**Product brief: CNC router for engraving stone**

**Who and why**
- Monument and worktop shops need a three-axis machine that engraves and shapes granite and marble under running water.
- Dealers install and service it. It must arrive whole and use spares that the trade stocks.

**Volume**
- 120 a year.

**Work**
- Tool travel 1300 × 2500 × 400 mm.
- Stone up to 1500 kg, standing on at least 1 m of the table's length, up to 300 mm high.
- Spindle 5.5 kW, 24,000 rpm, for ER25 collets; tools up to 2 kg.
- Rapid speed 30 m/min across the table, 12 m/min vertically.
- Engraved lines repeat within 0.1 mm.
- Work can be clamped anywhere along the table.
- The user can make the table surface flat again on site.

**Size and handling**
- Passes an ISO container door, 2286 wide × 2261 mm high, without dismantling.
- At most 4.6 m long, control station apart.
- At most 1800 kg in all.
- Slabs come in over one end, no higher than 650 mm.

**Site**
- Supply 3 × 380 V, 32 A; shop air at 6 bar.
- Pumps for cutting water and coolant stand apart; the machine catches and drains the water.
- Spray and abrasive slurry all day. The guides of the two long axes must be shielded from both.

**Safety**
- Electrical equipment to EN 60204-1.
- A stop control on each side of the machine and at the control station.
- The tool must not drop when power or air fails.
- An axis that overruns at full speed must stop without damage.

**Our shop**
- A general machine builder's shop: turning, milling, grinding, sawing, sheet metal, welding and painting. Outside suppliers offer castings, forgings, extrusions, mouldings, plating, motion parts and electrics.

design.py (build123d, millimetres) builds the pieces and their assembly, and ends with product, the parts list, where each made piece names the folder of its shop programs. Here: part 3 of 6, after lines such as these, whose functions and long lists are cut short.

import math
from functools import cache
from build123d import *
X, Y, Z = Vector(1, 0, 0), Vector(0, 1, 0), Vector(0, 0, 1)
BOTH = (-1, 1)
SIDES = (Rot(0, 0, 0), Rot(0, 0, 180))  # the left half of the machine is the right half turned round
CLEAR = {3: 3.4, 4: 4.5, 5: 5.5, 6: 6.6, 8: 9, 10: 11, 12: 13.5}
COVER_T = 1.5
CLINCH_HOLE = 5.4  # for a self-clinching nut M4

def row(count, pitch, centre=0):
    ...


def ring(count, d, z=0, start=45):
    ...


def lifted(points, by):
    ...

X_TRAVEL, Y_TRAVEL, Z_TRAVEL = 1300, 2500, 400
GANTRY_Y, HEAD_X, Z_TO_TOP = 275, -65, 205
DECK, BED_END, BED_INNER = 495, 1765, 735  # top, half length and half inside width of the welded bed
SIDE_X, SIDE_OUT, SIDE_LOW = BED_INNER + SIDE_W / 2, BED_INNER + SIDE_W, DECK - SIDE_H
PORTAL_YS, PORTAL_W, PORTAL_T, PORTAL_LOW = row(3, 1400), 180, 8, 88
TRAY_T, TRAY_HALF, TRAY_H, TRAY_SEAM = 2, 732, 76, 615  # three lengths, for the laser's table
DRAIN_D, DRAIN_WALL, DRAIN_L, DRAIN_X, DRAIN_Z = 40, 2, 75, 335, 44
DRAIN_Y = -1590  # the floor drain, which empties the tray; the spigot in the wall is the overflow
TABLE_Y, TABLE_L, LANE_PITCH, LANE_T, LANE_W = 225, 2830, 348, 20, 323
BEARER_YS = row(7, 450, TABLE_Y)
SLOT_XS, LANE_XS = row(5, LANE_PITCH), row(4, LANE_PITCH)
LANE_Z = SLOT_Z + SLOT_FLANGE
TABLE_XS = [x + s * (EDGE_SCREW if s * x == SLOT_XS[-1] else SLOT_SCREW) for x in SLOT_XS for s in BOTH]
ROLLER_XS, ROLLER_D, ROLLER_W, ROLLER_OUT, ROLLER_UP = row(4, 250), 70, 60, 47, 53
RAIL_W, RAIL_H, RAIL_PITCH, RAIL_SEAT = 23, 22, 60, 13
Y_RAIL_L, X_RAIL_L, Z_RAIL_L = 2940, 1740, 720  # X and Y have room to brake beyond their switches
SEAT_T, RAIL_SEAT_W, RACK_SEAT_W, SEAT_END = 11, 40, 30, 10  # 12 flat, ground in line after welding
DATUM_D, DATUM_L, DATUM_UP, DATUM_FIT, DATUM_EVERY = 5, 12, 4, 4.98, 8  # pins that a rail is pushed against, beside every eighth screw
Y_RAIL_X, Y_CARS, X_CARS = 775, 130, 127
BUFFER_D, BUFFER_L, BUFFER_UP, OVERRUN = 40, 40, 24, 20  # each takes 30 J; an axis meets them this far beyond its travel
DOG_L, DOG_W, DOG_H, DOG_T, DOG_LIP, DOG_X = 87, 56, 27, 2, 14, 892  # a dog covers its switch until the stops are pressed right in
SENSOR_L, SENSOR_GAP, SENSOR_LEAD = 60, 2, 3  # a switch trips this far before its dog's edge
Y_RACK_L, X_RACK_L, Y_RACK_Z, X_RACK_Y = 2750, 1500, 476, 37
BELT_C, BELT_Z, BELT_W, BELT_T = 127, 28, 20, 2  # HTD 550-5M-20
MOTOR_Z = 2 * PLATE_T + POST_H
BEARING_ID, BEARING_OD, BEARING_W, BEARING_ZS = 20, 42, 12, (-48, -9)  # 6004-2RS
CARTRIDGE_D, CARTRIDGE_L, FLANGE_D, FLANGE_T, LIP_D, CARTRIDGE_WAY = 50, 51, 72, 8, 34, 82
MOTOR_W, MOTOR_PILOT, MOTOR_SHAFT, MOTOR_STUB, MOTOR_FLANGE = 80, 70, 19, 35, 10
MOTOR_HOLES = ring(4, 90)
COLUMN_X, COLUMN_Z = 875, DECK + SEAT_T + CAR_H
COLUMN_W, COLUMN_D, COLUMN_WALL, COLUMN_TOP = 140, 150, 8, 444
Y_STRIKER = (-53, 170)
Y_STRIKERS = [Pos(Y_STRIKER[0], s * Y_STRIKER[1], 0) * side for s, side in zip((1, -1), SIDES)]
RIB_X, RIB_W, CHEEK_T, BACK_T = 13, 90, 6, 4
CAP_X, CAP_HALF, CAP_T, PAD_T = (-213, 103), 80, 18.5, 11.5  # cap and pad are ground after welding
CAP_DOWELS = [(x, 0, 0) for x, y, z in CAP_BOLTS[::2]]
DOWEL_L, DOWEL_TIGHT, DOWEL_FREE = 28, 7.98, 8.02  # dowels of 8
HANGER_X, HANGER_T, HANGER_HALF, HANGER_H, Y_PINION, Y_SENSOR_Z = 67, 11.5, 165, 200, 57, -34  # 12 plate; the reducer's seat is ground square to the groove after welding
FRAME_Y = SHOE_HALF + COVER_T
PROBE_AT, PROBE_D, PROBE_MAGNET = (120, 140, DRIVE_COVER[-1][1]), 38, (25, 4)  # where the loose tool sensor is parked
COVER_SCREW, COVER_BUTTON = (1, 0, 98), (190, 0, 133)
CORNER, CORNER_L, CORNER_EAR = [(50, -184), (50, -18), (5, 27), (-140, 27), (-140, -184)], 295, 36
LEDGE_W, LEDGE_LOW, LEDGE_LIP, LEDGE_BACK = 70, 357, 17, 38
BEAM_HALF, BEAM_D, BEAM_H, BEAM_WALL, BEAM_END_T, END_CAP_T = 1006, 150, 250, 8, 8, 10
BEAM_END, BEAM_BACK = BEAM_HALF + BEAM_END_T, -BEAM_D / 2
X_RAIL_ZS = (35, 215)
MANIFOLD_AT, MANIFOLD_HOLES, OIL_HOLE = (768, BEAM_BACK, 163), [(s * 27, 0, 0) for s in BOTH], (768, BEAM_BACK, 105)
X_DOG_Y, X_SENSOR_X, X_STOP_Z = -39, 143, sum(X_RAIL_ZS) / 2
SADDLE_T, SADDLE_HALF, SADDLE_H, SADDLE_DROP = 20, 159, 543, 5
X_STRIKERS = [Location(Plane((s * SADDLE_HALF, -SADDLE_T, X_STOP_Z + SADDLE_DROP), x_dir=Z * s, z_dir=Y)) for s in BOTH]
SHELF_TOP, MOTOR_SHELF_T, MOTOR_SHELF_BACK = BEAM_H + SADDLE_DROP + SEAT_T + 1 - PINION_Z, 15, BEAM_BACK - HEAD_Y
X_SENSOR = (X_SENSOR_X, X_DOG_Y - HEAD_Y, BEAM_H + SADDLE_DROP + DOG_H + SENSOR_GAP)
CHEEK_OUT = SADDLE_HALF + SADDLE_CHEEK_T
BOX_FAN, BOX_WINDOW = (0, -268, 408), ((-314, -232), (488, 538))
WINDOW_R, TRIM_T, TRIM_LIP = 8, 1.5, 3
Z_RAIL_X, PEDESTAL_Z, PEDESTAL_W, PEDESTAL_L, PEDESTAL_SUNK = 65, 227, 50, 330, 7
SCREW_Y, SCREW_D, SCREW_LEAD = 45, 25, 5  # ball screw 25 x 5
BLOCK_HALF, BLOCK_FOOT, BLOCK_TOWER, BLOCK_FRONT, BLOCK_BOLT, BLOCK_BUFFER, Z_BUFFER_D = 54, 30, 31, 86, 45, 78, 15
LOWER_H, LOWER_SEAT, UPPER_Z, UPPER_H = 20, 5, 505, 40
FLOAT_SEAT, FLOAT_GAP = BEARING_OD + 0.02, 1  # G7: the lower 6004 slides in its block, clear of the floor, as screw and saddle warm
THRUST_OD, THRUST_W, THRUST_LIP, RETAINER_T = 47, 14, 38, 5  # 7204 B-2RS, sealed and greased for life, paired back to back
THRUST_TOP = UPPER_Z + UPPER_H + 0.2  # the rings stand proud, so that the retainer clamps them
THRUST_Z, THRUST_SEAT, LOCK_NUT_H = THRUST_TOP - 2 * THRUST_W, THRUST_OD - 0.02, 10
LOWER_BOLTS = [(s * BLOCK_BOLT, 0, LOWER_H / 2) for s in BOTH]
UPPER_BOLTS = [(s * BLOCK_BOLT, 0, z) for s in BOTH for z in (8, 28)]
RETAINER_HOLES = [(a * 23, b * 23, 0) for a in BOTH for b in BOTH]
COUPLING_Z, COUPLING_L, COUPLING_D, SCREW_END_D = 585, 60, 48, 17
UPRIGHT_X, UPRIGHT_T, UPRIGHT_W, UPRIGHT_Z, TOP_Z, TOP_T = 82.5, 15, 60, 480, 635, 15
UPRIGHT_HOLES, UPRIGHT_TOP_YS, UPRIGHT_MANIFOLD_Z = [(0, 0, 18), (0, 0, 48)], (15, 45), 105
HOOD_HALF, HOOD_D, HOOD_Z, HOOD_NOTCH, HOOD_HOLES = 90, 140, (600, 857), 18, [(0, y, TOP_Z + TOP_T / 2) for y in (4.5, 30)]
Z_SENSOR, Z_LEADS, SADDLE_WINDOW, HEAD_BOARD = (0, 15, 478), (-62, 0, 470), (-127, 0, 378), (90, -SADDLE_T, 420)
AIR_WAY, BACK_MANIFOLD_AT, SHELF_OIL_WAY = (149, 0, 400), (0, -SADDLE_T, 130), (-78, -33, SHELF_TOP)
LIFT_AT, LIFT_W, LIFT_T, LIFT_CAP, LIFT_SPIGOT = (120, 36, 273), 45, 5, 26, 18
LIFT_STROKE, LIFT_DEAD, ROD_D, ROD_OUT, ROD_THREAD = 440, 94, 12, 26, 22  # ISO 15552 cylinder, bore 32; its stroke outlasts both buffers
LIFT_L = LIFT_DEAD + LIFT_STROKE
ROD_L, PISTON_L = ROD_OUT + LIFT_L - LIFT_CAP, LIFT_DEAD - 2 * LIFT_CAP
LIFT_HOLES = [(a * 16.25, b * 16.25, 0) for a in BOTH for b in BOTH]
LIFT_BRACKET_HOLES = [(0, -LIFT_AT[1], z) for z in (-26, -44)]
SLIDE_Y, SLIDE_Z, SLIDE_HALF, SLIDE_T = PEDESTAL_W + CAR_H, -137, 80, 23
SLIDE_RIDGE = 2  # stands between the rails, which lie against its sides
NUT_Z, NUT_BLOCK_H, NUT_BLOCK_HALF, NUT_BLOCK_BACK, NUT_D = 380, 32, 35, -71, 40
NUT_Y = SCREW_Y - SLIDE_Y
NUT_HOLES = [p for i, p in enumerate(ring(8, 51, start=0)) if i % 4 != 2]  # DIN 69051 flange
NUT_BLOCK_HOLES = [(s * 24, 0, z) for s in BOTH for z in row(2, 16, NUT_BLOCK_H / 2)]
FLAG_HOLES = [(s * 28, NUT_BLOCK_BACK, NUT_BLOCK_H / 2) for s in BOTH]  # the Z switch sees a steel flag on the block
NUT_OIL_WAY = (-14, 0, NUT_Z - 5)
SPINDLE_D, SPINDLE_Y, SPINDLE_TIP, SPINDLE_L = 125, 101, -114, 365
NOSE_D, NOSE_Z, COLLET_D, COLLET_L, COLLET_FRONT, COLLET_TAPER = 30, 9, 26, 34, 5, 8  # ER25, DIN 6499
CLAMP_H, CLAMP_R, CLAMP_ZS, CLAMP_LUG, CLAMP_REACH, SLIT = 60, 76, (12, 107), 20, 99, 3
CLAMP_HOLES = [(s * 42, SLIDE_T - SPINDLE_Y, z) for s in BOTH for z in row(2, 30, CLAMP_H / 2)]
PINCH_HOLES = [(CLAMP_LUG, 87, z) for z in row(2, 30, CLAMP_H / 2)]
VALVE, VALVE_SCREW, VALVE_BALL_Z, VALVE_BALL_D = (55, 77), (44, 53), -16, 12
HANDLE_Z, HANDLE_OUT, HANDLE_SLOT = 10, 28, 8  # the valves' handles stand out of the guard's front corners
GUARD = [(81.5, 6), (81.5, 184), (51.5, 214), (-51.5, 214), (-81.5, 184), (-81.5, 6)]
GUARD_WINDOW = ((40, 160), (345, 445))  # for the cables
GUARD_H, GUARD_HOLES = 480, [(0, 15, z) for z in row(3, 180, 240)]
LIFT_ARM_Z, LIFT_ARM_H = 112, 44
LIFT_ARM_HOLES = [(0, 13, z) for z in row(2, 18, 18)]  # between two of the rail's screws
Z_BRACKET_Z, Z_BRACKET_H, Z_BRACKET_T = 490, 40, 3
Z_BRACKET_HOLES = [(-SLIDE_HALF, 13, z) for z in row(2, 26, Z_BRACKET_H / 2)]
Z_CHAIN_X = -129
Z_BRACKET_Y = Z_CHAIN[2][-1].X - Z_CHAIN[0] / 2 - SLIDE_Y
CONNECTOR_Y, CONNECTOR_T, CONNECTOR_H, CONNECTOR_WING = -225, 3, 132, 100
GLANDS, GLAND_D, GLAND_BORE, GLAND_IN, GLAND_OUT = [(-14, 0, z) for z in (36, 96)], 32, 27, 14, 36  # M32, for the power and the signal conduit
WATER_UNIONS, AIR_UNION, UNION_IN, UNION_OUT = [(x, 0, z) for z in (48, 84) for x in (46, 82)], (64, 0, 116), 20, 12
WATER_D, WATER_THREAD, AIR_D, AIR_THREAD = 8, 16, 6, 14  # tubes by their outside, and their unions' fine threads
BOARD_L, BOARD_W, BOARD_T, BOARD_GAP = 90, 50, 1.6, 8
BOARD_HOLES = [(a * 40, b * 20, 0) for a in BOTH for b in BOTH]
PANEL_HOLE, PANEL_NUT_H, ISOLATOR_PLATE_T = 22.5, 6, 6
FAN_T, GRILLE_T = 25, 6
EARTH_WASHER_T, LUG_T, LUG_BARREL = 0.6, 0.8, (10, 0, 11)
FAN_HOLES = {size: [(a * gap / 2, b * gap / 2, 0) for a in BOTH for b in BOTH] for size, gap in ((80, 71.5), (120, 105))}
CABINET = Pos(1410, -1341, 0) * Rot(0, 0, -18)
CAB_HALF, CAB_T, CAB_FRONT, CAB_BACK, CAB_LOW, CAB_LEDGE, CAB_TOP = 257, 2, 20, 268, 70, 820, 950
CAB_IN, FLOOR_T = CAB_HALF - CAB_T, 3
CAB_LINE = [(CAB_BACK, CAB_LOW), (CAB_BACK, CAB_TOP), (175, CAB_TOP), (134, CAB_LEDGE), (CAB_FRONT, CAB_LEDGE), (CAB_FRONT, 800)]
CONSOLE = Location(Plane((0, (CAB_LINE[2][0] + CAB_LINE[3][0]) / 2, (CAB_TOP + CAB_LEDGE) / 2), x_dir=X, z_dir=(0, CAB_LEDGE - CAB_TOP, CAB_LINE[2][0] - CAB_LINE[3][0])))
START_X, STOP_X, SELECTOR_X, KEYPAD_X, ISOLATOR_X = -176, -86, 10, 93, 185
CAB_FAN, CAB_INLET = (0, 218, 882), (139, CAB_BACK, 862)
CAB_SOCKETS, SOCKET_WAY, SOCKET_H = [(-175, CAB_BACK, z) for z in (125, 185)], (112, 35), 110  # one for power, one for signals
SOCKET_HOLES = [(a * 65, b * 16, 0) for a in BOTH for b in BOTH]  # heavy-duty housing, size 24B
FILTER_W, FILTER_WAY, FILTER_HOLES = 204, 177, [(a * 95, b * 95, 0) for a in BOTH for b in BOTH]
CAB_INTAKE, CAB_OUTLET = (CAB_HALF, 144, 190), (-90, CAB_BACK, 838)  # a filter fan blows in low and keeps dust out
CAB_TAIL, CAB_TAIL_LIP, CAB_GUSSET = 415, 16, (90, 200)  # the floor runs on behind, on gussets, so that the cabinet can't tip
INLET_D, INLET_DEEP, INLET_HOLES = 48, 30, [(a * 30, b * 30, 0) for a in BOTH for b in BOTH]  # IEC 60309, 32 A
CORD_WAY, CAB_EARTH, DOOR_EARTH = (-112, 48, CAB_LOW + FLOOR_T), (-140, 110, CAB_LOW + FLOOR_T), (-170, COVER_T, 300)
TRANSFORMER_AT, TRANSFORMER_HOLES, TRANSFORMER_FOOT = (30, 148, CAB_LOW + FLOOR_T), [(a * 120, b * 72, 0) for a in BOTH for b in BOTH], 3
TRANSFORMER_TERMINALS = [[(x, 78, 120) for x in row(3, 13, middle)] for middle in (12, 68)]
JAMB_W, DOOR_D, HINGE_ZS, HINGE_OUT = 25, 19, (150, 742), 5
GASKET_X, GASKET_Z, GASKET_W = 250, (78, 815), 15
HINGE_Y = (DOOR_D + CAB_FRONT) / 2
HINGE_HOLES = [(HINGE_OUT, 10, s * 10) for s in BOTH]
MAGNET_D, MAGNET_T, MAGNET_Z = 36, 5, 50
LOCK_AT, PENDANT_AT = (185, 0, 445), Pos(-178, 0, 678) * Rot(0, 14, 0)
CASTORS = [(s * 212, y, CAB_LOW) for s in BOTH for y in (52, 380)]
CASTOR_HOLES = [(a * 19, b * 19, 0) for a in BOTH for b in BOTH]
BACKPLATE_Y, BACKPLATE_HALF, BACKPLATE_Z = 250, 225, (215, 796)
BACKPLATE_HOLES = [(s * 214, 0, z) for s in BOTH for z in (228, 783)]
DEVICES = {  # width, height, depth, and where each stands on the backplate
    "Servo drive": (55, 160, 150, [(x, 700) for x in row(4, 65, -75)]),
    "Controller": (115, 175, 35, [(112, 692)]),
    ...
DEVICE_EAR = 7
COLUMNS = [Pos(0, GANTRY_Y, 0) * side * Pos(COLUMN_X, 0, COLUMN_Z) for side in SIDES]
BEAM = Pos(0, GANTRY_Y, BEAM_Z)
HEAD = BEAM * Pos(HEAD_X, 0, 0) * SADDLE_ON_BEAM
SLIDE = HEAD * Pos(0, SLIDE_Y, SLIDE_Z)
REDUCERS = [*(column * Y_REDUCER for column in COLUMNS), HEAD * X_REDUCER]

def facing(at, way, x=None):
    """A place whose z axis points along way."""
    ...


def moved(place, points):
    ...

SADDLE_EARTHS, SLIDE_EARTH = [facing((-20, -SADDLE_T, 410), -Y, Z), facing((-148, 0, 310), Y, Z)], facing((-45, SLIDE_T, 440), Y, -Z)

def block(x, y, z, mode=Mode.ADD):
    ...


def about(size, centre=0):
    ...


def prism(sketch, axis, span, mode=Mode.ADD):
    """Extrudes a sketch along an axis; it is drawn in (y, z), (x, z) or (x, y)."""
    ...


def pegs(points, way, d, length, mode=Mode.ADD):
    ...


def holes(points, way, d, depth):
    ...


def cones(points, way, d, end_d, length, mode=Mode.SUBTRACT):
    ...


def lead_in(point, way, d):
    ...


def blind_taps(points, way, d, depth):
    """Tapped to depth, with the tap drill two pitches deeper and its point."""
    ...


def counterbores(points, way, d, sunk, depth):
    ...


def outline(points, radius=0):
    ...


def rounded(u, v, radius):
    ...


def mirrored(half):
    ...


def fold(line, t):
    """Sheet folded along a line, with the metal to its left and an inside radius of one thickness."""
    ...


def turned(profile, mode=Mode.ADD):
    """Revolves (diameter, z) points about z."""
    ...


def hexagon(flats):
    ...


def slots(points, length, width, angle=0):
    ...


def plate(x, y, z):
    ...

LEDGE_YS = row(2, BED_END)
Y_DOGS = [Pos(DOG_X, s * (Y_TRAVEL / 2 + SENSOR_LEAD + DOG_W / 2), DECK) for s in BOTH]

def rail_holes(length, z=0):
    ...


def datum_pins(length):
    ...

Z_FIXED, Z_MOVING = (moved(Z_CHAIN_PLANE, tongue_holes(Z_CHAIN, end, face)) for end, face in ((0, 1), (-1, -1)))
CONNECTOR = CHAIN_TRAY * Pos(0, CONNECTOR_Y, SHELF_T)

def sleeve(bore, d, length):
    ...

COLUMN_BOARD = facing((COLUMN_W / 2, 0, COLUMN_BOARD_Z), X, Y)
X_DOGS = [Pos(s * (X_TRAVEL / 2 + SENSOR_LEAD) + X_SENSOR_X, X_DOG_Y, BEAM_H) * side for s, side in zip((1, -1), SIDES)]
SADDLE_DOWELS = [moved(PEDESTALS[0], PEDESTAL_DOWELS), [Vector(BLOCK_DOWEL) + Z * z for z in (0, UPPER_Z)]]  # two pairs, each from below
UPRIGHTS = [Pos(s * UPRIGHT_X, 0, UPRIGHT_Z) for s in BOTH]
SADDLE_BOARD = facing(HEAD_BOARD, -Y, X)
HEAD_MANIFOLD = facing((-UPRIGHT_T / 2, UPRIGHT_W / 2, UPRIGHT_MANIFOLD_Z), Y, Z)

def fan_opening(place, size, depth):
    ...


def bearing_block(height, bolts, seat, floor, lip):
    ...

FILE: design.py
def make_lower_block():
    with BuildPart() as part:
        add(bearing_block(LOWER_H, LOWER_BOLTS, FLOAT_SEAT, LOWER_SEAT - FLOAT_GAP, LIP_D))
        blind_taps([(0, BLOCK_BUFFER, LOWER_H)], -Z, 4, 10)
    return part.part


def make_upper_block():
    with BuildPart() as part:
        add(bearing_block(UPPER_H, UPPER_BOLTS, THRUST_SEAT, THRUST_Z - UPPER_Z, THRUST_LIP))
        blind_taps([(0, BLOCK_BUFFER, 0)], Z, 4, 10)
        blind_taps(lifted(RETAINER_HOLES, Vector(0, SCREW_Y, UPPER_H)), -Z, 5, 13)
    return part.part


def make_bearing_retainer():
    with BuildPart() as part:
        prism(rounded(about(60), about(60), 5), "z", (0, RETAINER_T))
        holes([(0, 0, 0)], Z, THRUST_LIP + 2, RETAINER_T)
        holes(RETAINER_HOLES, Z, CLEAR[5], RETAINER_T)
    return part.part


def make_thrust_bearing_inner():
    return sleeve(BEARING_ID, 33, THRUST_W)


def make_thrust_bearing_outer():
    return sleeve(33.1, THRUST_OD, THRUST_W)


def make_lock_nut():
    with BuildPart() as part:
        turned([(BEARING_ID, 0), (27, 0), (32, 1.5), (32, LOCK_NUT_H), (BEARING_ID, LOCK_NUT_H)])
        with PolarLocations(16, 4):
            Box(4, 4, 2 * LOCK_NUT_H, mode=Mode.SUBTRACT)
    return part.part


def make_ball_screw():
    low, journal, end = LOWER_SEAT - 2, LOWER_SEAT + BEARING_W, COUPLING_Z + 26
    thread = THRUST_TOP + 14
    with BuildPart() as part:
        turned([(0, low), (BEARING_ID - 1, low), (BEARING_ID, low + 0.5), (BEARING_ID, journal), (SCREW_D, journal), (SCREW_D, THRUST_Z), (BEARING_ID, THRUST_Z),
                (BEARING_ID, thread), (SCREW_END_D, thread), (SCREW_END_D, end - 0.5), (SCREW_END_D - 1, end), (0, end)])
    return part.part


def make_ball_nut():
    """Its zero is the face of the flange that carries the slide."""
    with BuildPart() as part:
        turned([(SCREW_D + 0.1, -10), (62, -10), (62, 0), (NUT_D - 0.02, 0), (NUT_D - 0.02, 40), (SCREW_D + 0.1, 40)])
        block(about(62), about(48), (-10, 40), Mode.INTERSECT)
        holes(NUT_HOLES, -Z, CLEAR[6], 10)
    return part.part


COUPLING_SCREWS = [(15, -14, z) for z in row(2, 28, COUPLING_L / 2)]


def make_coupling():
    """Disc coupling with two clamp hubs."""
    mid = COUPLING_L / 2
    with BuildPart() as part:
        turned([(SCREW_END_D, 0), (COUPLING_D, 0), (COUPLING_D, mid - 8), (40, mid - 8), (40, mid - 4), (COUPLING_D, mid - 4), (COUPLING_D, mid + 4), (40, mid + 4), (40, mid + 8),
                (COUPLING_D, mid + 8), (COUPLING_D, COUPLING_L), (MOTOR_SHAFT, COUPLING_L), (MOTOR_SHAFT, mid - 2), (SCREW_END_D, mid - 2)])
        for span in ((0, mid - 8), (mid + 8, COUPLING_L)):
            block((0, COUPLING_D / 2), about(1.5), span, Mode.SUBTRACT)
        holes(lifted(COUPLING_SCREWS, Y * 6), -Y, 9.5, 16)
        holes(lifted(COUPLING_SCREWS, Y * 6), Y, CLEAR[5], 8)
        holes(lifted(COUPLING_SCREWS, Y * 14), Y, 5, 20)
    return part.part


def make_upright():
    with BuildPart() as part:
        block(about(UPRIGHT_T), (0, UPRIGHT_W), (0, TOP_Z - UPRIGHT_Z))
        blind_taps(UPRIGHT_HOLES, Y, 6, 18)
        blind_taps([(0, y, TOP_Z - UPRIGHT_Z) for y in UPRIGHT_TOP_YS], -Z, 6, 18)
        holes(moved(HEAD_MANIFOLD, MANIFOLD_HOLES), X, 5, UPRIGHT_T)
    return part.part


TOP_BOLTS = [(s * UPRIGHT_X, y, TOP_T) for s in BOTH for y in UPRIGHT_TOP_YS]


def make_top_plate():
    half = [(HOOD_HALF, -SADDLE_T), (HOOD_HALF, 63), (48, 63), (48, BLOCK_FRONT)]  # cut back for the rails
    with BuildPart() as part:
        prism(outline(mirrored(half), 7), "z", (0, TOP_T))
        holes([(0, SCREW_Y, 0)], Z, MOTOR_PILOT, TOP_T)
        lead_in((0, SCREW_Y, TOP_T), -Z, MOTOR_PILOT)
        holes(lifted(MOTOR_HOLES, Y * SCREW_Y), Z, 6, TOP_T)
        holes(TOP_BOLTS, -Z, CLEAR[6], TOP_T)
        prism(slots([(Z_LEADS[0], SCREW_Y - 2)], 30, 16, 90), "z", (0, TOP_T), Mode.SUBTRACT)
        for s in BOTH:
            blind_taps(lifted(HOOD_HOLES, Vector(s * HOOD_HALF, 0, -TOP_Z)), X * -s, 5, 13)
    return part.part


def make_hood():
    out, back, (low, top), t = HOOD_HALF + COVER_T, -3, HOOD_Z, COVER_T
    with BuildPart() as part:
        prism(fold([(out, back), (out, HOOD_D), (-out, HOOD_D), (-out, back)], t), "z", (low, top - 2 * t))
        prism(fold([(HOOD_D, top - 20), (HOOD_D, top), (back, top)], t), "x", about(2 * (out - 2 * t)))
        block((-out, 18 - out), (back, HOOD_D), (low, low + HOOD_NOTCH), Mode.SUBTRACT)  # the Z chain's bracket rises into it
        for s in BOTH:
            holes(lifted(HOOD_HOLES, X * s * HOOD_HALF), X * s, CLEAR[5], t)
    return part.part


def make_cylinder_bracket():
    wall = -LIFT_AT[1]
    with BuildPart() as part:
        prism(fold([(26, 0), (wall, 0), (wall, -54)], LIFT_T), "x", about(52))
        holes([(0, 0, 0)], -Z, 30.5, LIFT_T)
        holes(LIFT_HOLES, -Z, CLEAR[6], LIFT_T)
        holes(LIFT_BRACKET_HOLES, Y, CLEAR[6], LIFT_T)
    return part.part


def make_balance_cylinder():
    cap = LIFT_CAP
    with BuildPart() as part:
        prism(rounded(about(LIFT_W - 3), about(LIFT_W - 3), 9), "z", (0, LIFT_L))
        for span in ((0, cap), (LIFT_L - cap, LIFT_L)):
            prism(rounded(about(LIFT_W), about(LIFT_W), 4), "z", span)
        pegs([(0, 0, 0)], -Z, 30, LIFT_SPIGOT)
        pegs([(0, LIFT_W / 2, z) for z in (cap / 2, LIFT_L - cap / 2)], Y, 12, 14)  # the air line's port, and a breather
        holes([(0, 0, cap)], Z, 32, LIFT_L - 2 * cap)
        holes([(0, 0, -LIFT_SPIGOT)], Z, ROD_D + 0.1, cap + LIFT_SPIGOT)
        holes(LIFT_HOLES, Z, 6, 16)
    return part.part


def make_cylinder_rod():
    """Its zero is the shoulder that stands on the lift arm."""
    with BuildPart() as part:
        turned([(0, -ROD_THREAD), (10, -ROD_THREAD), (10, 0), (ROD_D, 0), (ROD_D, ROD_L - PISTON_L), (31.9, ROD_L - PISTON_L), (31.9, ROD_L), (0, ROD_L)])
    return part.part


# ======== Slide and spindle
Z_RAILS = [facing((s * Z_RAIL_X, 0, Z_RAIL_L / 2), -Y, X) for s in BOTH]
CLAMPS = [Pos(0, SPINDLE_Y, z) for z in CLAMP_ZS]
ROD_AT = (LIFT_AT[0], LIFT_AT[1] - SLIDE_Y, LIFT_ARM_H)


def make_slide():
    with BuildPart() as part:
        prism(rounded(about(2 * SLIDE_HALF), (0, Z_RAIL_L), 3), "y", (0, SLIDE_T))
        block(about(2 * Z_RAIL_X - RAIL_W), (-SLIDE_RIDGE, 0), (0, Z_RAIL_L))
        blind_taps([p for at in Z_RAILS for p in moved(at, rail_holes(Z_RAIL_L))], Y, 6, 15)
        counterbores([(p.X, -SLIDE_RIDGE, p.Z) for at in CLAMPS for p in moved(at, CLAMP_HOLES)], Y, 8, 9, SLIDE_T + SLIDE_RIDGE)
        counterbores(lifted(NUT_BLOCK_HOLES, Vector(0, SLIDE_T, NUT_Z)), -Y, 8, 9, SLIDE_T + SLIDE_RIDGE)
        holes(lifted([NUT_OIL_WAY], Y * SLIDE_T), -Y, CLEAR[6], SLIDE_T + SLIDE_RIDGE)
        for s in BOTH:
            blind_taps(lifted(GUARD_HOLES, X * s * SLIDE_HALF), X * -s, 5, 13)
        blind_taps(lifted(LIFT_ARM_HOLES, Vector(SLIDE_HALF, 0, LIFT_ARM_Z)), -X, 8, 17)
        blind_taps(lifted(Z_BRACKET_HOLES, Z * Z_BRACKET_Z), X, 5, 12)
        blind_taps([SLIDE_EARTH.position], -Y, 5, 11)
    return part.part


def make_nut_block():
    with BuildPart() as part:
        prism(rounded(about(2 * NUT_BLOCK_HALF), (NUT_BLOCK_BACK, -SLIDE_RIDGE), 2), "z", (0, NUT_BLOCK_H))
        holes([(0, NUT_Y, 0)], Z, NUT_D, NUT_BLOCK_H)
        lead_in((0, NUT_Y, 0), Z, NUT_D)
        blind_taps(lifted(NUT_HOLES, Y * NUT_Y), Z, 6, 13)
        blind_taps(lifted(NUT_BLOCK_HOLES, -Y * SLIDE_RIDGE), -Y, 8, 15)
        blind_taps(FLAG_HOLES, Y, 4, 10)
    return part.part

def make_spindle_clamp(slit=True):
    back = SLIDE_T - SPINDLE_Y
    with BuildPart() as part:
        with BuildSketch():
            Circle(CLAMP_R)
            Polygon(*mirrored([(CLAMP_R, back), (CLAMP_R, 0)]), align=None)
            Polygon(*mirrored([(CLAMP_LUG, 0), (CLAMP_LUG, CLAMP_REACH)]), align=None)
        extrude(amount=CLAMP_H)
        fillet(part.edges().filter_by(Axis.Z).group_by(Axis.Y)[-2], 9)
        holes([(0, 0, 0)], Z, SPINDLE_D, CLAMP_H)
        lead_in((0, 0, CLAMP_H), -Z, SPINDLE_D)
        blind_taps(CLAMP_HOLES, Y, 8, 16)
        blind_taps([(s * VALVE_SCREW[0], VALVE_SCREW[1], 0) for s in BOTH], Z, 5, 11)
        counterbores(PINCH_HOLES, -X, 8, 2, CLAMP_LUG)
        holes(lifted(PINCH_HOLES, -X * CLAMP_LUG), -X, 8, CLAMP_LUG)
        if slit:
            block(about(SLIT), (0, CLAMP_REACH), (0, CLAMP_H), Mode.SUBTRACT)
    return part.part


SPINDLE_PLUG, SPINDLE_NIPPLES = (0, 0, SPINDLE_L + 30), [(-22, s * 36, SPINDLE_L + 22) for s in BOTH]


def make_spindle():
    """Its zero is the tip of the collet nut."""
    with BuildPart() as part:
        turned([(35.1, 30), (96, 30), (100, 32), (100, 40), (SPINDLE_D - 6, 72), (SPINDLE_D, 75), (SPINDLE_D, SPINDLE_L - 20), (SPINDLE_D - 3, SPINDLE_L - 20),
                (SPINDLE_D - 3, SPINDLE_L - 3), (SPINDLE_D - 9, SPINDLE_L), (0, SPINDLE_L), (0, 120.1), (35.1, 120.1)])
        pegs([SPINDLE_PLUG], -Z, 30, 30)
        pegs(SPINDLE_NIPPLES, -Z, 14, 22)
    return part.part


def collet_taper(z):
    return (COLLET_D - 2 * (z - COLLET_FRONT) * math.tan(math.radians(COLLET_TAPER)), z)


def make_spindle_shaft():
    with BuildPart() as part:
        turned([collet_taper(NOSE_Z), (NOSE_D, NOSE_Z), (NOSE_D, 28), (35, 28), (35, 120), (0, 120), (0, COLLET_L + 3), collet_taper(COLLET_L + 3)])
    return part.part


def make_collet():
    with BuildPart() as part:
        turned([(6, 0), (20, 0), collet_taper(COLLET_FRONT), collet_taper(COLLET_L), (6, COLLET_L)])
        for turn, z in ((0, 12), (45, COLLET_L - 12)):
            with Locations(*[Rot(0, 0, turn + a) * Pos(0, 0, z) for a in (0, 90)]):
                Box(COLLET_D + 1, 0.6, 28, mode=Mode.SUBTRACT)
    return part.part


def make_collet_nut():
    with BuildPart() as part:
        turned([(20, 0), (31, 0), (35, 2), (35, 20), (NOSE_D, 20), (NOSE_D, COLLET_FRONT), collet_taper(COLLET_FRONT)])
        with PolarLocations(17.5, 6):
            Box(3, 4, 18, mode=Mode.SUBTRACT)
    return part.part


VALVE_BALLS = {hand: Vector(hand * VALVE[0], VALVE[1], VALVE_BALL_Z) for hand in BOTH}
HANDLES = {hand: facing((hand * VALVE[0], VALVE[1], HANDLE_Z), (hand, 1, 0), Z) for hand in BOTH}


def valve(hand):
    """On an ear, with the hose's first ball under it; its zero is under the clamp, on the spindle's axis."""
    at, screw = Vector(hand * VALVE[0], VALVE[1]), Vector(hand * VALVE_SCREW[0], VALVE_SCREW[1])
    with BuildPart() as part:
        with BuildSketch(Plane.XY.offset(-3)):
            SlotCenterPoint((at + screw) / 2, screw, 12)
        extrude(amount=3)
        pegs([at - Z * 8], Z, 16, 48)
        with Locations(HANDLES[hand]):
            Cylinder(3, HANDLE_OUT, align=(Align.CENTER, Align.CENTER, Align.MIN))
            with Locations((0, 0, HANDLE_OUT + 5)):
                Box(28, 6, 10)
        pegs([VALVE_BALLS[hand]], Z, 7, 8)
        with Locations(VALVE_BALLS[hand]):
            Sphere(VALVE_BALL_D / 2)
        holes([screw], -Z, CLEAR[5], 3)
    return part.part


def make_left_valve():
    return valve(-1)


def make_right_valve():
    return valve(1)


def nozzle(hand, bends):
    """A jointed hose and its jet, in the valve's coordinates."""
    ball = VALVE_BALLS[hand]
    path = Edge.make_spline([ball - Z * 11, *map(Vector, bends)], [-Z, Vector(bends[-1]) - Vector(bends[-2])])
    joints = round(path.length / 14)
    points = [path @ (i / joints) for i in range(joints + 1)]
    with BuildPart() as part:
        cones([ball], -Z, 16, 11, 12, Mode.ADD)
        with Locations(ball):
            Sphere(VALVE_BALL_D / 2 + 0.04, mode=Mode.SUBTRACT)
        for a, b in zip(points, points[1:]):
            cones([a - (b - a) * 0.2], b - a, 15, 8, 1.4 * (b - a).length, Mode.ADD)
        cones([points[-1]], path % 1, 12, 4, 30, Mode.ADD)
    return part.part


def make_left_nozzle():
    return nozzle(-1, [(-63, 77, -55), (-105, 73, -78), (-135, 68, -102), (-135, 63, -135), (-116, 58, -171), (-92, 53, -203)])


def make_right_nozzle():
    return nozzle(1, [(85, 55, -45), (135, 38, -76), (156, 28, -102), (140, 23, -128), (110, 18, -155), (68, 13, -163)])


def make_spindle_guard():
    with BuildPart() as part:
        prism(fold(GUARD, COVER_T), "z", (0, GUARD_H))
        for s in BOTH:
            holes(lifted(GUARD_HOLES, X * s * SLIDE_HALF), X * s, CLEAR[5], COVER_T)
        block((SLIDE_HALF, SLIDE_HALF + COVER_T), (0, SLIDE_T + 3), about(LIFT_ARM_H + 4, LIFT_ARM_Z + LIFT_ARM_H / 2), Mode.SUBTRACT)
        prism(rounded(*GUARD_WINDOW, WINDOW_R), "x", (-SLIDE_HALF - COVER_T, -SLIDE_HALF), Mode.SUBTRACT)
        for hand in BOTH:
            extrude(Plane(CLAMPS[0] * HANDLES[hand]) * slots([(-30, 0)], 60 + HANDLE_SLOT, HANDLE_SLOT), amount=HANDLE_OUT, mode=Mode.SUBTRACT)
    return part.part


def make_lift_arm():
    """The balance cylinder pulls on it"""
    x, y = ROD_AT[:2]
    with BuildPart() as part:
        prism(outline([(SLIDE_HALF, SLIDE_T + 1), (SLIDE_HALF, 2), (x - 18, 2), (x - 18, y - 14), (x + 14, y - 14), (x + 14, SLIDE_T + 1)]), "z", (0, LIFT_ARM_H))
        fillet(part.edges().filter_by(Axis.Z).sort_by_distance((x - 18, 2, 0))[0], 7)
        counterbores(lifted(LIFT_ARM_HOLES, X * (x + 14)), -X, 8, 9, x + 14 - SLIDE_HALF)
        blind_taps([ROD_AT], -Z, 10, ROD_THREAD + 3)
    return part.part


def make_z_chain_bracket():
    with BuildPart() as part:
        prism(fold([(-SLIDE_HALF, 3), (-SLIDE_HALF, Z_BRACKET_Y), (Z_CHAIN_X - 33, Z_BRACKET_Y)], Z_BRACKET_T), "z", (0, Z_BRACKET_H))
        holes(Z_BRACKET_HOLES, -X, CLEAR[5], Z_BRACKET_T)
        holes(moved((SLIDE * Pos(0, 0, Z_BRACKET_Z)).inverse(), Z_MOVING), -Y, CLEAR[5], Z_BRACKET_T)
    return part.part


# ======== Electrics
def make_junction_board():
    with BuildPart() as part:
        prism(rounded(about(BOARD_L), about(BOARD_W), 2), "z", (0, BOARD_T))
        holes(BOARD_HOLES, Z, 3.2, BOARD_T)
    return part.part


def make_board_spacer():
    return sleeve(3.2, 6, BOARD_GAP)


def panel_barrel():
    turned([(0, 0), (22, 0), (22, -16), (20, -16), (20, -42), (0, -42)])


def make_stop_button():
    with BuildPart() as part:
        panel_barrel()
        turned([(0, 0), (30, 0), (30, 10), (22, 10), (22, 22), (40, 26), (40, 33), (34, 37), (0, 38)])
    return part.part


def make_start_button():
    with BuildPart() as part:
        panel_barrel()
        turned([(0, 0), (30, 0), (30, 10), (24, 10), (24, 15), (0, 16)])
    return part.part


def make_legend_ring():
    return sleeve(PANEL_HOLE, 46, 1)


def make_selector():
    with BuildPart() as part:
        panel_barrel()
        turned([(0, 0), (30, 0), (30, 10), (0, 10)])
        block(about(7), about(26), (10, 26))
    return part.part


def make_keypad():
    with BuildPart() as part:
        panel_barrel()
        prism(rounded(about(52), about(66), 3), "z", (0, 12))
        block(about(40), (12, 27), (11, 12), Mode.SUBTRACT)
        with Locations((0, -12, 12)), GridLocations(15, 12, 3, 3):
            Box(10, 7, 3)
    return part.part


def make_isolator():
    with BuildPart() as part:
        panel_barrel()
        turned([(0, 0), (54, 0), (52, 14), (0, 14)])
        block(about(12), about(50), (14, 30))
    return part.part


def make_isolator_plate():
    with BuildPart() as part:
        prism(rounded(about(64), about(64), 4), "z", (0, ISOLATOR_PLATE_T))
        holes([(0, 0, 0)], Z, PANEL_HOLE, ISOLATOR_PLATE_T)
    return part.part


def make_mains_inlet():
    with BuildPart() as part:
        prism(rounded(about(75), about(75), 6), "z", (0, 4))
        turned([(0, -INLET_DEEP), (INLET_D, -INLET_DEEP), (INLET_D, 0), (70, 0), (70, 52), (64, 52), (64, 6), (0, 6)])
        pegs(ring(5, 30, 6), Z, 6, 40)
        holes(INLET_HOLES, Z, CLEAR[4], 4)
    return part.part


def make_panel_nut():
    with BuildPart() as part:
        prism(hexagon(27), "z", (0, PANEL_NUT_H))
        holes([(0, 0, 0)], Z, 22, PANEL_NUT_H)
    return part.part


def make_earth_washer():
    with BuildPart() as part:
        add(sleeve(5.3, 10, EARTH_WASHER_T))
        with PolarLocations(5, 10):
            Box(2.4, 0.8, 2, mode=Mode.SUBTRACT)
    return part.part


def make_earth_lug():
    x, y, top = LUG_BARREL
    with BuildPart() as part:
        prism(slots([(x / 2, 0)], x + 10, 10), "z", (0, LUG_T))
        pegs([LUG_BARREL], -Z, 6, top)
        holes([LUG_BARREL], -Z, 4, top - 2)
        holes([(0, 0, 0)], Z, 5.3, LUG_T)
    return part.part


def fan(size):
    with BuildPart() as part:
        prism(rounded(about(size), about(size), 4), "z", (-FAN_T, 0))
        holes([(0, 0, 0)], -Z, size - 5, FAN_T)
        pegs([(0, 0, -2)], -Z, size / 2.6, FAN_T - 2)
        with Locations((0, 0, 1.5 - FAN_T)), PolarLocations(0, 2):
            Box(size - 2, 4, 3)
        with Locations((0, 0, 1.5 - FAN_T)):
            Box(4, size - 2, 3)
        with Locations(*[Rot(0, 0, a) * Pos(size * 0.31, 0, -12) * Rot(40, 0, 0) for a in range(0, 360, 72)]):
            Box(size * 0.27, 22, 1.5)
        holes(FAN_HOLES[size], -Z, 4, FAN_T)
    return part.part


def grille(size):
    with BuildPart() as part:
        prism(rounded(about(size + 4), about(size + 4), 4), "z", (0, GRILLE_T))
        with BuildSketch():
            for r in range(size // 2 - 4, 10, -8):
                Circle(r)
                Circle(r - 5, mode=Mode.SUBTRACT)
            with Locations(Rot(0, 0, 45), Rot(0, 0, -45)):
                Rectangle(size, 4, mode=Mode.SUBTRACT)
        extrude(amount=GRILLE_T, mode=Mode.SUBTRACT)
        holes(FAN_HOLES[size], Z, CLEAR[4], GRILLE_T)
    return part.part


def make_head_fan():
    return fan(120)


def make_head_grille():
    return grille(120)


def make_cabinet_fan():
    return fan(80)


def make_cabinet_grille():
    return grille(80)


def filter_hood():
    """Louvres on a sealed flange, with x downward; the mat behind them is not drawn"""
    inner = FILTER_WAY - 9
    prism(rounded(about(FILTER_W), about(FILTER_W), 5), "z", (0, 4))
    prism(rounded(about(FILTER_WAY - 1), about(FILTER_WAY - 1), 3), "z", (-10, 20))
    block(about(inner), about(inner), (-10, 20), Mode.SUBTRACT)
    with Locations(*[Pos(x, 0, 12) * Rot(0, -45, 0) for x in row(10, 16)]):
        Box(18, inner + 2, 2)
    holes(FILTER_HOLES, Z, CLEAR[4], 4)


def make_outlet_filter():
    with BuildPart() as part:
        filter_hood()
    return part.part


def make_filter_fan():
    with BuildPart() as part:
        filter_hood()
        prism(rounded(about(FILTER_WAY - 1), about(FILTER_WAY - 1), 3), "z", (-13, -10))
        pegs([(0, 0, -13)], -Z, 170, 62)
        holes([(0, 0, -10)], -Z, 162, 65)
        pegs([(0, 0, -25)], -Z, 60, 50)
        with Locations((0, 0, -73)):
            Box(166, 6, 4)
            Box(6, 166, 4)
        with Locations(*[Rot(0, 0, a) * Pos(52, 0, -46) * Rot(40, 0, 0) for a in range(0, 360, 72)]):
            Box(50, 44, 2)
    return part.part


# ======== Cabinet
HINGES = [Pos(-CAB_HALF - HINGE_OUT, HINGE_Y, z) for z in HINGE_ZS]
CAB_SOCKETS_AT = [facing(p, Y, X) for p in CAB_SOCKETS]
CAB_INTAKE_AT, CAB_OUTLET_AT = facing(CAB_INTAKE, X, -Z), facing(CAB_OUTLET, Y, -Z)
CAB_INLET_AT = facing(CAB_INLET, Y, X)
BACKPLATE = Pos(0, BACKPLATE_Y, 0)
STANDOFF_L = CAB_BACK - BACKPLATE_Y - CAB_T


def leaf_holes(way):
    return [(x, way * y, z) for x, y, z in HINGE_HOLES]


def make_cabinet_top():
    with BuildPart() as part:
        prism(fold(CAB_LINE[1:], CAB_T), "x", about(2 * CAB_IN))
        holes(moved(CONSOLE, [(x, 0, 0) for x in (START_X, STOP_X, SELECTOR_X, KEYPAD_X, ISOLATOR_X)]), -Plane(CONSOLE).z_dir, PANEL_HOLE, CAB_T)
    return part.part


def filter_opening(place):
    extrude(Plane(place) * rounded(about(FILTER_WAY), about(FILTER_WAY), 3), amount=-CAB_T, mode=Mode.SUBTRACT)
    holes(moved(place, FILTER_HOLES), -Plane(place).z_dir, CLINCH_HOLE, CAB_T)


def make_cabinet_back():
    with BuildPart() as part:
        block(about(2 * CAB_IN), (CAB_BACK - CAB_T, CAB_BACK), (CAB_LOW + FLOOR_T, CAB_TOP - CAB_T))
        holes([CAB_INLET], -Y, INLET_D + 1, CAB_T)
        holes(moved(CAB_INLET_AT, INLET_HOLES), -Y, CLINCH_HOLE, CAB_T)
        for at in CAB_SOCKETS_AT:
            extrude(Plane(at) * rounded(*map(about, SOCKET_WAY), 4), amount=-CAB_T, mode=Mode.SUBTRACT)
            holes(moved(at, SOCKET_HOLES), -Y, CLINCH_HOLE, CAB_T)
        filter_opening(CAB_OUTLET_AT)
        holes(lifted(BACKPLATE_HOLES, Y * CAB_BACK), -Y, 7.1, CAB_T)
    return part.part


def cabinet_side(left):
    with BuildPart() as part:
        prism(outline([(CAB_TAIL, CAB_LOW), (CAB_TAIL, CAB_GUSSET[0]), (CAB_BACK, CAB_GUSSET[1]), *CAB_LINE[1:-1], (CAB_FRONT, CAB_LOW)]), "x", (0, CAB_T))
        fan_opening(facing(CAB_FAN, -X, Y), 80, CAB_T)
        if left:
            holes([p for at in HINGES for p in moved(Pos(CAB_HALF, 0, 0) * at, leaf_holes(1))], X, CLINCH_HOLE, CAB_T)
        else:
            filter_opening(Pos(-CAB_IN, 0, 0) * CAB_INTAKE_AT)
    return part.part


def make_left_cabinet_side():
    return cabinet_side(True)


def make_right_cabinet_side():
    return cabinet_side(False)


def make_cabinet_floor():
    with BuildPart() as part:
        prism(fold([(CAB_TAIL, FLOOR_T - CAB_TAIL_LIP), (CAB_TAIL, FLOOR_T), (CAB_FRONT, FLOOR_T)], FLOOR_T), "x", about(2 * CAB_IN))
        holes([(x + a, y + b, 0) for x, y, z in CASTORS for a, b, c in CASTOR_HOLES] + [CAB_EARTH[:2]], Z, CLEAR[5], FLOOR_T)
        holes(lifted(TRANSFORMER_HOLES, Vector(TRANSFORMER_AT[:2])), Z, CLEAR[5], FLOOR_T)
        holes([CORD_WAY[:2]], Z, 12.5, FLOOR_T)
    return part.part


def make_cord_gland():
    with BuildPart() as part:
        turned([(0, -8), (12, -8), (12, 5.5), (16.7, 5.5), (16.7, 16), (12, 22), (0, 22)])
        prism(hexagon(15), "z", (0, 3.5))
        holes([(0, 0, -8)], Z, 6.5, 30)
    return part.part


def make_transformer():
    """Three limbs, lying on two feet."""
    with BuildPart() as part:
        block(about(220), about(180), (50, 105))
        for x in row(3, 74):
            prism(rounded(about(68, x), (15, 140), 14), "y", about(110))
        for y in (TRANSFORMER_HOLES[0][1], TRANSFORMER_HOLES[1][1]):
            block(about(256), about(26, y), (0, TRANSFORMER_FOOT))
            for s in BOTH:
                block(about(20, s * 95), about(26, y), (TRANSFORMER_FOOT, 50))
        block(about(110, 40), (68, 88), (105, TRANSFORMER_TERMINALS[0][0][2]))
        holes(TRANSFORMER_HOLES, Z, CLEAR[5], TRANSFORMER_FOOT)
    return part.part


def make_door_jamb():
    return plate((-JAMB_W, 0), (0, CAB_T), (0, CAB_LINE[-1][1] - CAB_LOW - FLOOR_T))


def make_door_sill():
    return plate(about(2 * (CAB_IN - JAMB_W)), (0, CAB_T), (0, JAMB_W))


def make_door_gasket():
    """Drawn as the shut door squeezes it against the jambs, the sill and the top."""
    (low, high), w = GASKET_Z, GASKET_W
    with BuildPart() as part:
        prism(rounded(about(2 * GASKET_X), GASKET_Z, w + 2), "y", (COVER_T, CAB_FRONT))
        prism(rounded(about(2 * (GASKET_X - w)), (low + w, high - w), 2), "y", (COVER_T, CAB_FRONT), Mode.SUBTRACT)
    return part.part


def make_cabinet_door():
    t, low, top = COVER_T, CAB_LOW, CAB_LEDGE
    with BuildPart() as part:
        prism(fold([(-CAB_HALF, DOOR_D), (-CAB_HALF, 0), (CAB_HALF, 0), (CAB_HALF, DOOR_D)], t), "z", (low + 2 * t, top - 2 * t))
        prism(fold([(DOOR_D, top), (0, top), (0, low), (DOOR_D, low)], t), "x", about(2 * CAB_HALF - 4 * t))
        holes([p for at in HINGES for p in moved(at, leaf_holes(-1))], X, CLEAR[4], t)
        holes([LOCK_AT], Y, PANEL_HOLE, t)
        holes([DOOR_EARTH], -Y, CLEAR[5], t)
    return part.part


def hinge_leaf(way):
    knuckles = [(-20, -7), (7, 20)] if way > 0 else [(-6.9, 6.9)]
    with BuildPart() as part:
        block((0, HINGE_OUT), (way * 4.7, way * 18), about(40))
        for low, high in knuckles:
            pegs([(0, 0, low)], Z, 9, high - low)
            block((0, 3), (0, way * 6), (low, high))
        pegs([(0, 0, -7)], Z, 4 if way > 0 else 4.1, 14, Mode.ADD if way > 0 else Mode.SUBTRACT)
        holes(leaf_holes(way), -X, CLEAR[4] if way > 0 else 4, HINGE_OUT)
    return part.part


def make_fixed_leaf():
    return hinge_leaf(1)


def make_door_leaf():
    return hinge_leaf(-1)


TONGUE_Z, TONGUE_T = -(CAB_FRONT + CAB_T + 0.8), 5  # the tongue passes behind a welded jamb
SQUARE_Z = TONGUE_Z - TONGUE_T + 0.5


def make_lock_body():
    with BuildPart() as part:
        prism(rounded(about(28), about(100), 3), "z", (0, 8))
        pegs([(0, 0, 0)], -Z, 22, 20)
        holes([(0, 0, 8)], -Z, 14.1, 28)
    return part.part


def make_lock_core():
    with BuildPart() as part:
        turned([(0, 12), (20, 12), (20, 8.1), (14, 8.1), (14, -20.1), (17, -20.1), (17, TONGUE_Z), (0, TONGUE_Z)])
        block(about(6), about(36), (12, 20))
        block(about(8), about(8), (SQUARE_Z, TONGUE_Z))
        holes([(0, 0, SQUARE_Z)], Z, 5, 10)
    return part.part


def make_lock_tongue():
    with BuildPart() as part:
        prism(rounded((-11, 60), about(22), 5), "z", (-TONGUE_T, 0))
        block(about(8.2), about(8.2), (-TONGUE_T, 0), Mode.SUBTRACT)
    return part.part


def make_castor_fork():
    with BuildPart() as part:
        prism(rounded(about(50), about(50), 5), "z", (-2, 0))
        pegs([(0, 0, -2)], -Z, 36, 10)
        for s in BOTH:
            prism(outline([(-14, -10), (14, -10), (20, -45), (14, -52), (4, -52)]), "x", (s * 10.5, s * 12.5))
        pegs([(-12.5, 11, 25 - CAB_LOW)], X, 8, 25)
        holes(CASTOR_HOLES, -Z, CLEAR[5], 2)
    return part.part


def make_castor_wheel():
    with BuildPart() as part:
        turned([(8.1, -10), (44, -10), (50, -7), (50, 7), (44, 10), (8.1, 10)])
    return part.part


def make_pendant():
    """Hangs on the door by its magnet."""
    half = [(48, -95), (50, -88), (43, -40), (46, 15), (58, 32), (58, 88), (50, 97)]
    with BuildPart() as part:
        prism(outline(mirrored(half), 5), "y", (-30, 0))
        prism(rounded(about(56), (90, 120), 9), "y", (-14, -6))
        prism(rounded(about(42), (97, 113), 5), "y", (-14, -6), Mode.SUBTRACT)
        block(about(72), (-30, -28), (38, 80), Mode.SUBTRACT)
        with Locations(*[(x, -30, z) for x in row(4, 19) for z in (-82, -66, -50)], *[(x, -30, z) for x in row(4, 19)[:2] for z in (-28, -12, 4)]):
            Box(14, 4, 11)
        pegs([(20, -30, -12)], -Y, 36, 2)
        pegs([(50, -30, 24)], -Y, 14, 8)
        pegs([(50, -38, 24)], -Y, 28, 10)
        pegs([(0, -15, -95)], -Z, 12, 20)
        holes([(0, 0, MAGNET_Z)], -Y, MAGNET_D + 0.2, MAGNET_T)
    return part.part


def make_pendant_magnet():
    with BuildPart() as part:
        pegs([(0, 0, 0)], -Y, MAGNET_D, MAGNET_T)
    return part.part


def device_holes(name):
    return [(0, 0, s * (DEVICES[name][1] / 2 + DEVICE_EAR)) for s in BOTH]


def terminals(name, edge):
    """The row at the top (1) or the bottom (-1) of a device's face."""
    width, height, depth = DEVICES[name][:3]
    return [(x, -depth, edge * (height / 2 - 10)) for x in row(min(width // 13, 12), 13)]


def device_places(name):
    return [BACKPLATE * Pos(x, 0, z) for x, z in DEVICES[name][3]]


def make_backplate():
    with BuildPart() as part:
        prism(rounded(about(2 * BACKPLATE_HALF), BACKPLATE_Z, 3), "y", (0, CAB_T))
        holes(BACKPLATE_HOLES, Y, CLEAR[4], CAB_T)
        holes([p for name in DEVICES for at in device_places(name) for p in moved(BACKPLATE.inverse() * at, device_holes(name))], Y, CLINCH_HOLE, CAB_T)
    return part.part


def device(name, fins=False):
    """A case on two ears, with a row of terminals at the top and the bottom of its face."""
    width, height, depth = DEVICES[name][:3]
    with BuildPart() as part:
        block(about(width), (-depth, 0), about(height))
        block(about(20), (-2, 0), about(height + 4 * DEVICE_EAR))
        holes(device_holes(name), -Y, CLEAR[4], 2)
        holes(terminals(name, 1) + terminals(name, -1), Y, 7, 4)
        if fins:
            with Locations(*[(x, -22, 0) for x in row(width // 9 - 1, 9)]):
                Box(5, 34, height, mode=Mode.SUBTRACT)
            block(about(width - 16), (-depth, 2 - depth), about(20, height / 4), Mode.SUBTRACT)
    return part.part


def make_servo_drive():
    return device("Servo drive", fins=True)


def make_inverter():
    return device("Inverter", fins=True)


def make_power_supply():
    return device("Power supply")


def make_controller():
    return device("Controller")


def make_breaker():
    return device("Breaker")


def make_drive_breaker():
    return device("Drive breaker")


def make_servo_breaker():
    return device("Servo breaker")


def make_residual_current_breaker():
    return device("Residual current breaker")


def make_safety_relay():
    return device("Safety relay")


def make_brake_relay():
    return device("Brake relay")


def make_braking_resistor():
    return device("Braking resistor")


def make_control_breaker():
    return device("Control breaker")


def make_contactor():
    return device("Contactor")


def make_mains_filter():
    return device("Mains filter")


def make_terminal_strip():
    return device("Terminal strip")


# ======== Standard fasteners
KINDS = {"Cap screw": "ISO4762", "Button screw": "ISO7380", "Sunk screw": "ISO10642", "Hex bolt": "ISO4017", "Set screw": "ISO4026"}
CAP_HEAD = {3: 5.5, 4: 7, 5: 8.5, 6: 10, 8: 13, 10: 16, 12: 18}
BUTTON_HEAD = {3: 5.7, 4: 7.6, 5: 9.5, 6: 10.5, 8: 14}


def screw_size(name):
    kind, size = name.rsplit(" M", 1)
    return (kind, *map(int, size.split("x")))


@cache
def make_screw(name):
    kind, d, length = screw_size(name)
    shank = [(0, -length), (d - 0.2 * min(d, 6), -length), (d, 0.1 * min(d, 6) - length)]
    with BuildPart() as part:
        if kind == "Cap screw":
            top, key = d, 0.8 * d
            turned([*shank, (d, 0), (CAP_HEAD[d], 0), (CAP_HEAD[d], 0.9 * d), (CAP_HEAD[d] - 0.2 * d, d), (0, d)])
        elif kind == "Button screw":
            top, key, head = 0.55 * d, 0.6 * d, BUTTON_HEAD[d]
            turned([*shank, (d, 0), (head, 0), (head, 0.08 * d), (0.9 * head, 0.22 * d), (0.7 * head, 0.42 * d), (0.42 * head, top), (0, top)])
        elif kind == "Sunk screw":
            top, key = 0, 0.65 * d
            turned([*shank, (d, -0.62 * d), (2.24 * d, 0), (0, 0)])
        elif kind == "Set screw":
            top, key = 0, 0.5 * d
            turned([*shank, (d, 0), (0, 0)])
        else:
            turned([*shank, (d, 0), (0, 0)])
            prism(hexagon(1.6 * d), "z", (0, 0.64 * d))
        if kind != "Hex bolt":
            prism(hexagon(key), "z", (top - (0.35 if kind == "Button screw" else 0.5) * d, top), Mode.SUBTRACT)
    return part.part


def nut(d, flats, height):
    with BuildPart() as part:
        prism(hexagon(flats), "z", (0, height))
        holes([(0, 0, 0)], Z, d, height)
    return part.part


def make_nut():
    return nut(5, 8, 4.7)


def make_clinch_nut():
    with BuildPart() as part:
        turned([(4, -0.9), (CLINCH_HOLE, -0.9), (CLINCH_HOLE, 0), (7.9, 0), (7.9, 2), (4, 2)])
    return part.part


def make_foot_nut():
    return nut(20, 30, 10)


def make_gland_nut():
    return nut(12, 15, 5)


def make_thin_nut():
    return nut(12, 18, 6)


def make_water_nut():
    return nut(WATER_THREAD, 24, 8)


def make_air_nut():
    return nut(AIR_THREAD, 21, 7)


def make_roller_nut():
    with BuildPart() as part:
        add(nut(10, 16, 8.4))
        turned([(10, 8.4), (15, 8.4), (12.8, 11.4), (10, 11.4)])
    return part.part


def make_washer():
    return sleeve(8.4, 16, 1.6)


def dowel(d, length):
    with BuildPart() as part:
        turned([(0, 0), (0.8 * d, 0), (d, 0.1 * d), (d, length - 0.1 * d), (0.8 * d, length), (0, length)])
    return part.part


def make_dowel():
    return dowel(8, DOWEL_L)


def make_standoff():
    return sleeve(4, 7.1, STANDOFF_L)


# ======== Where the copies stand
def seats(places, points, way, lift=0):
    """Screws that go in along way, their heads bearing lift before the points."""
    places = places if isinstance(places, list) else [places]
    return [at * facing(Vector(p) - way * lift, -way) for at in places for p in points]


def pair(place, points, x, lift):
    """Screws that go inward through a left and a right wall."""
    return [at for s in (1, -1) for at in seats(place, lifted(points, X * s * x), X * -s, lift)]


WORLD = Location()
BED_SIDES = [side * Pos(COLUMN_X, 0, COLUMN_Z) for side in SIDES]
LEGS = [Pos(0, y, 0) * side for y in PORTAL_YS for side in SIDES]
BED_ENDS = [side * Pos(0, BED_END, DECK) for side in SIDES]
Y_RAILS = [side * Pos(Y_RAIL_X, 0, DECK + SEAT_T) for side in SIDES]
Y_RACKS = [side * facing((SIDE_OUT + SEAT_T, 0, Y_RACK_Z), X, -Z) for side in SIDES]
X_RAILS = [BEAM * facing((0, BEAM_D / 2 + SEAT_T, z), Y, Z) for z in X_RAIL_ZS]
X_RACK = BEAM * facing((0, X_RACK_Y, BEAM_H + SEAT_T), Z, -Y)
Y_STOPS = [side * Pos(COLUMN_X + Y_STRIKER[0], s * (Y_TRAVEL / 2 + Y_STRIKER[1] + OVERRUN + BUFFER_L), DECK) * turn for side in SIDES for s, turn in zip((1, -1), SIDES)]
X_STOPS = [BEAM * facing((s * (X_TRAVEL / 2 + SADDLE_HALF + OVERRUN + BUFFER_L), BEAM_D / 2, X_STOP_Z), Y, Z * s) for s in BOTH]
COLUMN_STRIKERS, SADDLE_STRIKERS = [column * at for column in COLUMNS for at in Y_STRIKERS], [HEAD * at for at in X_STRIKERS]
Y_PINS, X_PINS = ([at * Pos(x, y, DATUM_UP - DATUM_L) for at in rails for x, y, z in datum_pins(length)] for rails, length in ((Y_RAILS, Y_RAIL_L), (X_RAILS, X_RAIL_L)))
DOWELS = [*(COLUMNS[0] * Pos(x, y, COLUMN_TOP + CAP_T + PAD_T - DOWEL_L - 1) for x, y, z in CAP_DOWELS),
          *(HEAD * facing(p - Y * DOWEL_L / 2, Y) for dowels in SADDLE_DOWELS for p in dowels)]
X_CUFFS = [(BEAM * Pos(x, 0, 0), X * s) for x, s in ((-BEAM_END, 1), (HEAD_X - CHEEK_OUT, -1), (HEAD_X + CHEEK_OUT, 1), (BEAM_END, -1))]
BED_DOGS, BEAM_DOGS = [side * dog for side in SIDES for dog in Y_DOGS], [BEAM * dog for dog in X_DOGS]
LEDGES = [side * Pos(SIDE_OUT, y, LEDGE_LOW) for side in SIDES for y in LEDGE_YS]
CORNERS = {s: [at * Pos(0, s * BED_END, 0) for at in BED_SIDES] for s in BOTH}
Y_CUFFS = [*((at * Pos(0, s * (CORNER_L - COVER_T), 0), -Y * s) for s in BOTH for at in CORNERS[s]), *((at * Pos(0, s * FRAME_Y, 0), Y * s) for s in BOTH for at in COLUMNS)]
LANES = [Pos(x, TABLE_Y, LANE_Z) for x in LANE_XS]
RIVET_NUTS = [Pos(x, y, DECK + TRAY_T) for y in BEARER_YS for x in TABLE_XS]
PROBE = COLUMNS[0] * Pos(PROBE_AT)
FORKS = [BED_ENDS[0] * Pos(x, 0, 0) for x in ROLLER_XS]
ROLLERS = [at * facing((0, ROLLER_OUT, ROLLER_UP), X) for at in FORKS]
DRAINS = [facing((DRAIN_X, -BED_END, DECK + DRAIN_Z), -Y, X), facing((DRAIN_X, DRAIN_Y, DECK), -Z, X)]
CONDUIT_GLANDS, WATER_INLETS, (AIR_INLET,) = ([CONNECTOR * facing(p, Y, X) for p in points] for points in (GLANDS, WATER_UNIONS, [AIR_UNION]))
BEHIND_PLATE = facing(-Z * CONNECTOR_T, -Z)
RIBS = [column * turn for column in COLUMNS for turn in (Pos(RIB_X, 0, 0), Pos(RIB_X, 0, 0) * SIDES[1])]
BOARDS = [*(column * COLUMN_BOARD for column in COLUMNS), HEAD * SADDLE_BOARD]

SWITCHES = [*(column * facing((DOG_X + SENSOR_GAP - COLUMN_X, 0, Y_SENSOR_Z), X) for column in COLUMNS), HEAD * Pos(X_SENSOR), HEAD * facing(Z_SENSOR, -Y)]
SWITCH_NUTS = [*(column * facing((HANGER_X - HANGER_T, 0, Y_SENSOR_Z), -X) for column in COLUMNS),
               HEAD * facing((*X_SENSOR[:2], SHELF_TOP - MOTOR_SHELF_T), -Z), HEAD * facing((Z_SENSOR[0], -SADDLE_T, Z_SENSOR[2]), -Y)]
MOTORS = [at * Pos(BELT_C, 0, MOTOR_Z) for at in REDUCERS]
TURNED_MOTORS = [*MOTORS[:2], MOTORS[2] * SIDES[1]]  # the X motor's plugs face the back
Z_AXIS = HEAD * Pos(0, SCREW_Y, 0)
Z_MOTOR = Z_AXIS * Pos(0, 0, TOP_Z + TOP_T) * Rot(0, 0, -90)
COUPLING = Z_AXIS * Pos(0, 0, COUPLING_Z)
HEAD_FAN = HEAD * facing(Vector(BOX_FAN) - X * CHEEK_OUT, -X, Y)
CAB_FANS = [CABINET * facing(Vector(CAB_FAN) + X * s * CAB_IN, X * s, Y) for s in BOTH]
SPINDLE = SLIDE * Pos(0, SPINDLE_Y, SPINDLE_TIP)
LIFT, LIFT_ARM, Z_BRACKET, NUT_BLOCK = HEAD * Pos(LIFT_AT), SLIDE * Pos(0, 0, LIFT_ARM_Z), SLIDE * Pos(0, 0, Z_BRACKET_Z), SLIDE * Pos(0, 0, NUT_Z)
MANIFOLDS = [BEAM * Pos(MANIFOLD_AT), HEAD * UPRIGHTS[1] * HEAD_MANIFOLD, HEAD * Pos(BACK_MANIFOLD_AT)]
BOX_HATCH = HEAD * Pos(CHEEK_OUT + COVER_T, 0, 0)
PANEL = {x: CABINET * CONSOLE * Pos(x, 0, 0) for x in (START_X, STOP_X, SELECTOR_X, KEYPAD_X, ISOLATOR_X)}
INLET, TRANSFORMER, LOCK = CABINET * CAB_INLET_AT, CABINET * Pos(TRANSFORMER_AT), CABINET * facing(LOCK_AT, -Y, X)
SOCKETS, INTAKE, OUTLET = [CABINET * at for at in CAB_SOCKETS_AT], CABINET * CAB_INTAKE_AT, CABINET * CAB_OUTLET_AT
GANTRY_STOPS = [column * Pos(COVER_BUTTON) for column in COLUMNS]
PANEL_NUTS = [*((at, COVER_T) for at in GANTRY_STOPS), *((at, CAB_T) for at in PANEL.values()), (LOCK, COVER_T)]
